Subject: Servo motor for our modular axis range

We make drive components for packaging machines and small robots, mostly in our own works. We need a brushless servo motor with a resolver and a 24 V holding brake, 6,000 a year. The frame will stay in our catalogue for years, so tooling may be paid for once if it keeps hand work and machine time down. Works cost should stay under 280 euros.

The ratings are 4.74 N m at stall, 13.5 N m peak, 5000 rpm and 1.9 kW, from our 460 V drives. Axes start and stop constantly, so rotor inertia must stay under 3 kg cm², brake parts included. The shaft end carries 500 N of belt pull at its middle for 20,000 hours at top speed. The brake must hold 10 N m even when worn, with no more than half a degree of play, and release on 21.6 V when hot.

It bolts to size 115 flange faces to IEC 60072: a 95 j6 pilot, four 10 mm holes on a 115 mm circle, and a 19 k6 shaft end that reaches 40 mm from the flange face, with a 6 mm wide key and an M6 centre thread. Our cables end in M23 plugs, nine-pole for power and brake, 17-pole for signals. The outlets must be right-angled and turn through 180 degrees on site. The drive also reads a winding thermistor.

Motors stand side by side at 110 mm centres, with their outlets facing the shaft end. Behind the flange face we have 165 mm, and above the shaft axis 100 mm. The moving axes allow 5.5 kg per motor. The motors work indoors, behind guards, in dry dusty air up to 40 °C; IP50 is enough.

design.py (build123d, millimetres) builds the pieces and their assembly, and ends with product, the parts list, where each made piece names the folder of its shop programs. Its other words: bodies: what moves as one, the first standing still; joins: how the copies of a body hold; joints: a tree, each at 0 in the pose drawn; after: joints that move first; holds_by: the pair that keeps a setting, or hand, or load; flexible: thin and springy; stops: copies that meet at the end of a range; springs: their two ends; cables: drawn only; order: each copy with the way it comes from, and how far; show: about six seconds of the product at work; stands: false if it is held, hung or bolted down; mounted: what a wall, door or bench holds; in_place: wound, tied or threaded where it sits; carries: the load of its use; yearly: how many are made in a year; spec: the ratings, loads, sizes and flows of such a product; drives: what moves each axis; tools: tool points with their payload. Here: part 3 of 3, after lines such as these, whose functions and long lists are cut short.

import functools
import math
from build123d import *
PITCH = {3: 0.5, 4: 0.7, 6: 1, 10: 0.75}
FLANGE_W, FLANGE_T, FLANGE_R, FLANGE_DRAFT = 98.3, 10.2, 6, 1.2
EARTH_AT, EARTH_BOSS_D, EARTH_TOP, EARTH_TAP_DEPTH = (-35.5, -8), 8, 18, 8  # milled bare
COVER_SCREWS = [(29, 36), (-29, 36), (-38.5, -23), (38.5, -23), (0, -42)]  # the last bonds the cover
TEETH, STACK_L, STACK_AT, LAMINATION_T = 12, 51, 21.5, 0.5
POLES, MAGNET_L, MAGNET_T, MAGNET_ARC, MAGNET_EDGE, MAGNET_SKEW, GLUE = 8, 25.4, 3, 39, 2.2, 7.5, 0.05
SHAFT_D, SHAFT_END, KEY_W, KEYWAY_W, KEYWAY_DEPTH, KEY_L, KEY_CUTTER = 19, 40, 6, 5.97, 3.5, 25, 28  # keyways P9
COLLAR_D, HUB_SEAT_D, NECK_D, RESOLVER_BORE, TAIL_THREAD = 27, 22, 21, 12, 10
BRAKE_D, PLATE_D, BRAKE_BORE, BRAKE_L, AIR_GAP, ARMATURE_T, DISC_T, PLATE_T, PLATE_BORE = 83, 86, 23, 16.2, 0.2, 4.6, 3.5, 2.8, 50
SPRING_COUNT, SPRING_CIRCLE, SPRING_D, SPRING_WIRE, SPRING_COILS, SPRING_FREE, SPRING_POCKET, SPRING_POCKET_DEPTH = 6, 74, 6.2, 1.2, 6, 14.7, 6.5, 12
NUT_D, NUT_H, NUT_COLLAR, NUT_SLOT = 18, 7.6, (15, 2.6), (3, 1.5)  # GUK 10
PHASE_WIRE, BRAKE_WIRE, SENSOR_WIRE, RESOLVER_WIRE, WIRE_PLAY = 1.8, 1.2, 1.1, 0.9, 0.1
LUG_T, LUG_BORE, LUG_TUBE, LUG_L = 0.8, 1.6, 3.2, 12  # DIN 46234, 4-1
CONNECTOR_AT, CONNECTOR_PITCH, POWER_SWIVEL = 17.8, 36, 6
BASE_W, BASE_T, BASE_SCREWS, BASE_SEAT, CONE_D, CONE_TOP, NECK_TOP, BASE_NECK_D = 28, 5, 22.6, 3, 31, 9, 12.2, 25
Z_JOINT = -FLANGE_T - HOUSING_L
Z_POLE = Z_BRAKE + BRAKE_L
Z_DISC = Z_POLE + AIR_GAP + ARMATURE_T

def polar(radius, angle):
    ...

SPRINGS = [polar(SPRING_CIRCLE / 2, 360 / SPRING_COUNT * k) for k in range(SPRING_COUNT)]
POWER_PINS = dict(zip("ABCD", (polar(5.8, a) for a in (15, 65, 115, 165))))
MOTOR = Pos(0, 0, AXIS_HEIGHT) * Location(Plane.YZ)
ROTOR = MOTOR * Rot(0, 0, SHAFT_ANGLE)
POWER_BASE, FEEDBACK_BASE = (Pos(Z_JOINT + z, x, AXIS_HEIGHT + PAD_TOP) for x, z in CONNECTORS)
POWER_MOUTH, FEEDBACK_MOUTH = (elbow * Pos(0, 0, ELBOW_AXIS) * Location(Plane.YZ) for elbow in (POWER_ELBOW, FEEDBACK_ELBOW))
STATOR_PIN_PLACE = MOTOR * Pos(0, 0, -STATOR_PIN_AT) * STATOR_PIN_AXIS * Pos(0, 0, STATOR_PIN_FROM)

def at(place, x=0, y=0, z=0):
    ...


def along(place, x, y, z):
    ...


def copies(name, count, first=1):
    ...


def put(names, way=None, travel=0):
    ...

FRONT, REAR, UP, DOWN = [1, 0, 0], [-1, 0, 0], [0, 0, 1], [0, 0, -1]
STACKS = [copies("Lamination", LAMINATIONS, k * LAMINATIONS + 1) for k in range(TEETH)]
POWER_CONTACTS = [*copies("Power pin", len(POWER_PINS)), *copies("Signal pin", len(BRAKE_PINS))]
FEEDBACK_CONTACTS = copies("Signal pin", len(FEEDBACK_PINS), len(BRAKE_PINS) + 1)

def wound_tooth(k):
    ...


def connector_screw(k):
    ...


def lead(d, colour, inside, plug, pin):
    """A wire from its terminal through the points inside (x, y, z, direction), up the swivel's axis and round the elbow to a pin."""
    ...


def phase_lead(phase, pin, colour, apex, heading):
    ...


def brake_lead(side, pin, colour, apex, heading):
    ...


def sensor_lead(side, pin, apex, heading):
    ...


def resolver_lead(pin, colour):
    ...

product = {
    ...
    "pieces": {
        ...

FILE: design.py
        "Lead sleeve": {"bought": "silicone insulating sleeve 16 x 1.2, cut 18 long", "material": "silicone", "finish": "#b5482f rubber", "grams": 1.3},
        "Front seal": {"bought": "ORING 85x1", "material": "rubber FKM"},
        "Front bearing O-ring": {"bought": "ORING 46.5x1.5", "material": "rubber FKM"},
        "Rear bearing O-ring": {"bought": "ORING 34.5x1.5", "material": "rubber FKM"},
        "Rear seal": {"bought": "ORING 86x1", "material": "rubber FKM"},
        "Base seal": {"bought": "ORING 20x1.5", "material": "rubber FKM"},
        "Barrel seal": {"bought": "ORING 21x1.5", "material": "rubber FKM"},
        # The earth screw and the cover's bonding screw carry their washers captive and go in dry; the others have thread-locking compound, which the joins leave out
        "Flange screw": {"bought": "ISO4762 M4x12", "finish": "blackened steel"},
        "Rear screw": {"bought": "ISO4762 M3x12", "finish": "blackened steel"},
        "Cover screw": {"bought": "ISO7045 M3x8", "finish": "blackened steel"},
        "Connector screw": {"bought": "ISO7380 M3x8", "finish": "blackened steel"},
        "Clamp screw": {"bought": "ISO7045 M3x8"},
        "Earth screw": {"bought": "ISO7045 M4x8"},
        "Brake screw": {"bought": "ISO4762 M4x10"},
        "Plate screw": {"bought": "ISO10642 M3x16"},
        "Shaft nut": {"bought": "self-locking shaft lock nut GUK M10 x 0.75, with nylon insert", "material": "steel", "finish": "zinc steel", "grams": 7,
                      "threads": [{"male": False, "d": TAIL_THREAD, "pitch": PITCH[TAIL_THREAD], "from": [0, 0, 0], "to": [0, 0, -NUT_H]}]},
    },
    "bodies": {
        "frame": ["Front flange-1", "Stator housing-1", "Rear housing-1"],
        "rotor": ["Shaft-1", "Output key-1", "Rotor core-1", *copies("Balance ring", 2), *copies("Magnet", 2 * POLES), "Rotor band-1", "Front bearing inner ring-1", "Shaft circlip-1",
                  "Rear bearing inner ring-1", "Brake hub-1", "Hub key-1", "Resolver pin-1", "Resolver rotor-1", "Shaft nut-1"],
        "disc": ["Friction disc-1", *copies("Brake lining", 2)],
        "armature": ["Brake armature-1"],
        "power elbow": ["Power elbow-1", "Power barrel-1", "Power insert-1", "Barrel seal-1", *POWER_CONTACTS],
        "feedback elbow": ["Feedback elbow-1", "Feedback barrel-1", "Feedback insert-1", "Barrel seal-2", *FEEDBACK_CONTACTS],
    },
    "joins": [
        *([a, b, "glue"] for stack in STACKS for a, b in zip(stack, stack[1:])),  # bonding varnish
        *([stack[0], "Encapsulation-1", "glue"] for stack in STACKS),  # resin runs through the slots and the notches of every stack
        ["Stator pin-1", "Stator housing-1", "press"],
        ["Bore circlip-1", "Front flange-1", "snap"],
        ["Shaft circlip-1", "Shaft-1", "snap"],
        *([name, "Connection ring-1", "solder"] for name in copies("Coil", TEETH)),
        *([name, "Encapsulation-1", "glue"] for name in ["Stator housing-1", "Connection ring-1", "Thermal sensor-1", *copies("Coil", TEETH), *copies("Tooth insulator", 2 * TEETH), *copies("Slot liner", 2 * TEETH)]),
        *([name, "Rotor core-1", "glue"] for name in copies("Magnet", 2 * POLES)),  # a comb fixture sets their pitch and skew; they are magnetised after the band is on
        *([name, "Rotor band-1", "glue"] for name in copies("Balance ring", 2)),
        *([name, "Shaft-1", "press"] for name in ["Rotor core-1", *copies("Balance ring", 2), "Output key-1", "Hub key-1", "Brake hub-1", "Resolver pin-1", "Front bearing inner ring-1", "Rear bearing inner ring-1"]),
        *([name, "Friction disc-1", "glue"] for name in copies("Brake lining", 2)),  # hot-cured phenolic adhesive
        ["Brake coil-1", "Brake body-1", "glue"],
        ["Lead grommet-1", "Rear housing-1", "snap"],
        ["Cover gasket-1", "Rear cover-1", "glue"],
        ["Lead sleeve-1", "Power base-1", "press"],
        ["Lead sleeve-2", "Feedback base-1", "press"],
        *([name, "Stator housing-1", "glue"] for name in copies("Label", 2)),
        *([f"{name} barrel-1", f"{name} elbow-1", "press"] for name in ("Power", "Feedback")),  # as the receptacles are sold
        *([f"{name} insert-1", f"{name} barrel-1", "snap"] for name in ("Power", "Feedback")),
        *([name, "Power insert-1", "press"] for name in POWER_CONTACTS),
        *([name, "Feedback insert-1", "press"] for name in FEEDBACK_CONTACTS),
    ],
    "joints": [
        {"name": "shaft", "type": "hinge", "on": "frame", "moves": "rotor", "at": at(MOTOR), "axis": FRONT, "after": {"brake": AIR_GAP}},
        {"name": "brake", "type": "slide", "on": "frame", "moves": "armature", "at": at(MOTOR, z=Z_POLE), "axis": REAR, "range": [0, AIR_GAP]},  # the brake coil pulls it open
        {"name": "disc float", "type": "slide", "on": "rotor", "moves": "disc", "at": at(MOTOR, z=Z_DISC), "axis": REAR, "range": [0, AIR_GAP], "after": {"brake": AIR_GAP}},
        {"name": "power swivel", "type": "hinge", "on": "frame", "moves": "power elbow", "at": at(POWER_BASE, z=NECK_TOP), "axis": UP, "range": [-180, 0], "holds_by": ["Power base-1", "Power elbow-1"]},
        {"name": "feedback swivel", "type": "hinge", "on": "frame", "moves": "feedback elbow", "at": at(FEEDBACK_BASE, z=NECK_TOP), "axis": UP, "range": [0, 180], "holds_by": ["Feedback base-1", "Feedback elbow-1"]},
    ],
    "stops": [{"joint": "brake", "at": 0, "between": ["Brake armature-1", "Brake lining-1"]}, {"joint": "brake", "at": AIR_GAP, "between": ["Brake armature-1", "Brake body-1"]},
              {"joint": "disc float", "at": 0, "between": ["Brake lining-2", "Brake plate-1"]}, {"joint": "disc float", "at": AIR_GAP, "between": ["Brake lining-1", "Brake armature-1"]}],
    "springs": [{"copy": f"Brake spring-{k}", "from": ["frame", at(MOTOR, x, y, Z_POLE - SPRING_POCKET_DEPTH)], "to": ["armature", at(MOTOR, x, y, Z_POLE + AIR_GAP)]} for k, (x, y) in enumerate(SPRINGS, 1)],
    # 220 turns a tooth, four teeth in parallel: hot, 5.5 A give 4.74 N m and 20.5 A give 13.5 N m; 290 V between lines at 5000 rpm
    "drives": [{"joint": "shaft", "by": ["Coil-1", "Magnet-1"], "rated": 4.74, "peak": 13.5, "speed": 30000, "brake": True}],
    "tools": [{"on": "Shaft-1", "at": at(MOTOR, z=SHAFT_END / 2), "payload_kg": 51}],
    # Rails, all from the servo drive in its cabinet, whose stop circuit cuts the phases and the brake's supply:
    #   phases    460 V, 5.5 A at stall, 20.5 A for seconds: power pins A, B, C; 1 mm2 leads; connection ring; coils
    #   earth     power pin D; 1 mm2 lead; lug on a milled, unpainted boss of the rear housing. Its unpainted joint face and pad bond the other housings
    #             and the receptacles, whose undersides are bare; the cover is bare inside, and has a toothed washer under one screw
    #   brake     24 V DC, 0.72 A, from the drive's brake relay: power pins F, G; brake coil
    #   resolver  7 V at 10 kHz, 50 mA: feedback pins 5, 6; sine on 1, 2 and cosine on 3, 4, to the drive's resolver input
    #   sensor    under 2.5 V, 1 mA, from the drive's thermistor input: feedback pins 13, 14; double-insulated leads; three pills in series, one on each phase
    "cables": [
        phase_lead("U", "A", "brown", (-20.5, 21), 220),
        phase_lead("V", "B", "black", (-23, 23.5), 220),
        phase_lead("W", "C", "grey", (-25.8, 24.8), 224),
        lead(PHASE_WIRE, "green", [(EARTH_AT[0], EARTH_AT[1] + LUG_L, Z_JOINT - EARTH_TOP - LUG_TUBE / 2, (0, 1, 0)), (EARTH_AT[0], EARTH_AT[1] + LUG_L + 6, Z_JOINT - EARTH_TOP - LUG_TUBE / 2, (0, 1, 0)), (-28.5, 24, Z_JOINT - CONNECTOR_AT, (0.65, 0.75, 0))], "power", POWER_PINS["D"]),
        brake_lead(-1, "F", "white", (-22, 22), 200),
        brake_lead(1, "G", "white", (-20, 19.5), 205),
        sensor_lead(-1, 14, (23, 23), -45),
        sensor_lead(1, 13, (24.5, 24.5), -45),
        *(resolver_lead(pin, colour) for pin, colour in enumerate(("red", "black", "yellow", "blue", "orange", "white"), 1)),
    ],
    "order": [
        *(wound_tooth(k) for k in range(TEETH)),
        {"group": "wound core", "steps": [put("@tooth 1"), *(put(f"@tooth {k}", REAR, 75) for k in range(2, TEETH + 1)), put("Thermal sensor-1", REAR, 15), put("Connection ring-1", REAR, 15)]},
        # The closed ring is gauged, and its back coated with a retaining compound for 200 C, which the joins leave out; the housing goes on at 140 C
        {"group": "stator", "steps": [put("Stator housing-1"), put("Stator pin-1", along(STATOR_PIN_PLACE, 0, 0, 1), 15), put("@wound core", REAR, 100), {"put": ["Encapsulation-1"], "in_place": "poured"}]},
        {"group": "rotor", "steps": [
            put("Shaft-1"), put("Balance ring-1", REAR, 130), put("Rotor core-1", REAR, 130),
            *(put(f"Magnet-{row * POLES + k + 1}", along(ROTOR, *polar(1, 360 / POLES * k + row * MAGNET_SKEW), 0), 15) for row in (0, 1) for k in range(POLES)),
            put("Balance ring-2", REAR, 75), {"put": ["Rotor band-1"], "in_place": "wound"}, put("Hub key-1", along(ROTOR, 0, 1, 0), 25), put("Brake hub-1", REAR, 70),
            put("Resolver pin-1", along(ROTOR, 0, 1, 0), 25)]},
        {"group": "disc", "steps": [put("Friction disc-1"), put("Brake lining-1", REAR, 5), put("Brake lining-2", FRONT, 15)]},
        # A dummy hub centres the disc while the plate is screwed down
        {"group": "brake", "steps": [
            put("Brake body-1"), put("Brake coil-1", FRONT, 15), put(copies("Brake spring", SPRING_COUNT), FRONT, 15), put("Brake armature-1", FRONT, 10), put(copies("Brake spacer", 3), FRONT, 10),
            put("@disc", FRONT, 10), put("Brake plate-1", FRONT, 15), put(copies("Plate screw", 3), FRONT, 20)]},
        {"group": "rear end", "steps": [
            put("Rear housing-1"), put("Rear seal-1", FRONT, 10), put("Rear bearing O-ring-1", FRONT, 20), put("Wave spring-1", FRONT, 25), put(["Rear bearing inner ring-1", "Rear bearing outer ring-1"], FRONT, 25),
            put("@brake", FRONT, 20), put(copies("Brake screw", 3), REAR, 45)]},
        {"group": "cover", "steps": [put("Rear cover-1"), put("Cover gasket-1", FRONT, 10)]},
        *({"group": f"{name.lower()} receptacle", "steps": [
            put([f"{name} {part}-1" for part in ("base", "elbow", "barrel")]), put(f"Lead sleeve-{k}", DOWN, 20), put(f"Base seal-{k}", DOWN, 10), put(f"Barrel seal-{k}", along(mouth, 0, 0, 1), 20)]}
          for k, name, mouth in ((1, "Power", POWER_MOUTH), (2, "Feedback", FEEDBACK_MOUTH))),
        # The leads are drawn out through the receptacle's mouth and crimped to their pins, which go into the insert from behind
        *({"group": f"{name.lower()} contacts", "steps": [put(f"{name} insert-1"), put(contacts, along(mouth, 0, 0, -1), 30)]}
          for name, mouth, contacts in (("Power", POWER_MOUTH, POWER_CONTACTS), ("Feedback", FEEDBACK_MOUTH, FEEDBACK_CONTACTS))),
        put("Front flange-1"),
        put("Front bearing O-ring-1", FRONT, 15),
        put(["Front bearing inner ring-1", "Front bearing outer ring-1"], FRONT, 25),
        put("Bearing shim-1", FRONT, 10),
        put("Bore circlip-1", FRONT, 10),
        put("Front seal-1", REAR, 12),
        put("@rotor", REAR, 65),
        put("Shaft circlip-1", FRONT, 45),
        put("@stator", REAR, 135),
        put(copies("Flange screw", 4), FRONT, 25),
        # Brake and bearing come with their housing, the brake released on 24 V so that the disc finds the hub's teeth. A tube presses on the
        # bearing's inner ring through the housing's open hub; for service, a puller on the housing draws it all off again, and the bearing is renewed
        put("@rear end", REAR, 65),
        put(copies("Rear screw", 4), REAR, 50),
        put("Lead grommet-1", REAR, 40),
        put(["Resolver stator-1", "Resolver rotor-1"], REAR, 20),  # its stator is turned to electrical zero, with the rotor locked by direct current, and then clamped
        put("Shaft nut-1", REAR, 10),
        put(copies("Resolver clamp", 3), REAR, 15),
        put(copies("Clamp screw", 3), REAR, 22),
        # A receptacle goes on whole. Its screws are slid in under the elbow, and a straight 2 mm hex driver with a shank of up to 3.5 passes beside
        # the upright: at the rear pair as the elbow stands, at the front pair with its mouth swivelled to the rear
        put("@power receptacle", UP, 25),
        *(connector_screw(k) for k in range(4)),
        put("@feedback receptacle", UP, 25),
        *(connector_screw(k) for k in range(4, 8)),
        put("@power contacts", along(POWER_MOUTH, 0, 0, 1), 30),
        put("@feedback contacts", along(FEEDBACK_MOUTH, 0, 0, 1), 30),
        put("Earth lug-1", REAR, 25),
        put("Lock washer-1", REAR, 25),
        put("Earth screw-1", REAR, 30),
        put("@cover", REAR, 10),
        put("Star washer-1", REAR, 10),
        put(copies("Cover screw", len(COVER_SCREWS)), REAR, 12),
        put("Label-1", [0, -1, 0], 10),
        put("Label-2", [0, 1, 0], 10),
        put("Output key-1", along(ROTOR, 0, 1, 0), 10),
    ],

    "show": [
        {"move": {"brake": AIR_GAP}, "seconds": 0.3},
        {"move": {"disc float": AIR_GAP / 2}, "seconds": 0.1},
        {"move": {"shaft": 90}, "seconds": 0.5},
        {"move": {"shaft": 1170}, "seconds": 2, "steady": True},
        {"move": {"shaft": 720}, "seconds": 1.2},
        {"move": {"disc float": 0, "brake": 0}, "seconds": 0.3},
        {"move": {"power swivel": -96, "feedback swivel": 90}, "seconds": 0.9},
        {"move": {"power swivel": 0, "feedback swivel": 0}, "seconds": 0.9},
    ],
    "stands": False,
    "mounted": ["Front flange-1"],
    "carries": [{"on": ["Shaft-1"], "newtons": 500}],
    "spec": {
        "size": [186, FLANGE_W, 140], "grams": 4300,
        "volts": 460, "watts": 1900, "ip": 50,
        "mates": [["Front flange-1", "PCD 115"], ["Shaft-1", "M6"]],
        "loads": [{"joint": "shaft", "newton_metres": 13.5}, {"on": "Shaft-1", "newtons": 500, "way": [0, 0, -1], "at": at(MOTOR, z=SHAFT_END / 2)}],
    },
}
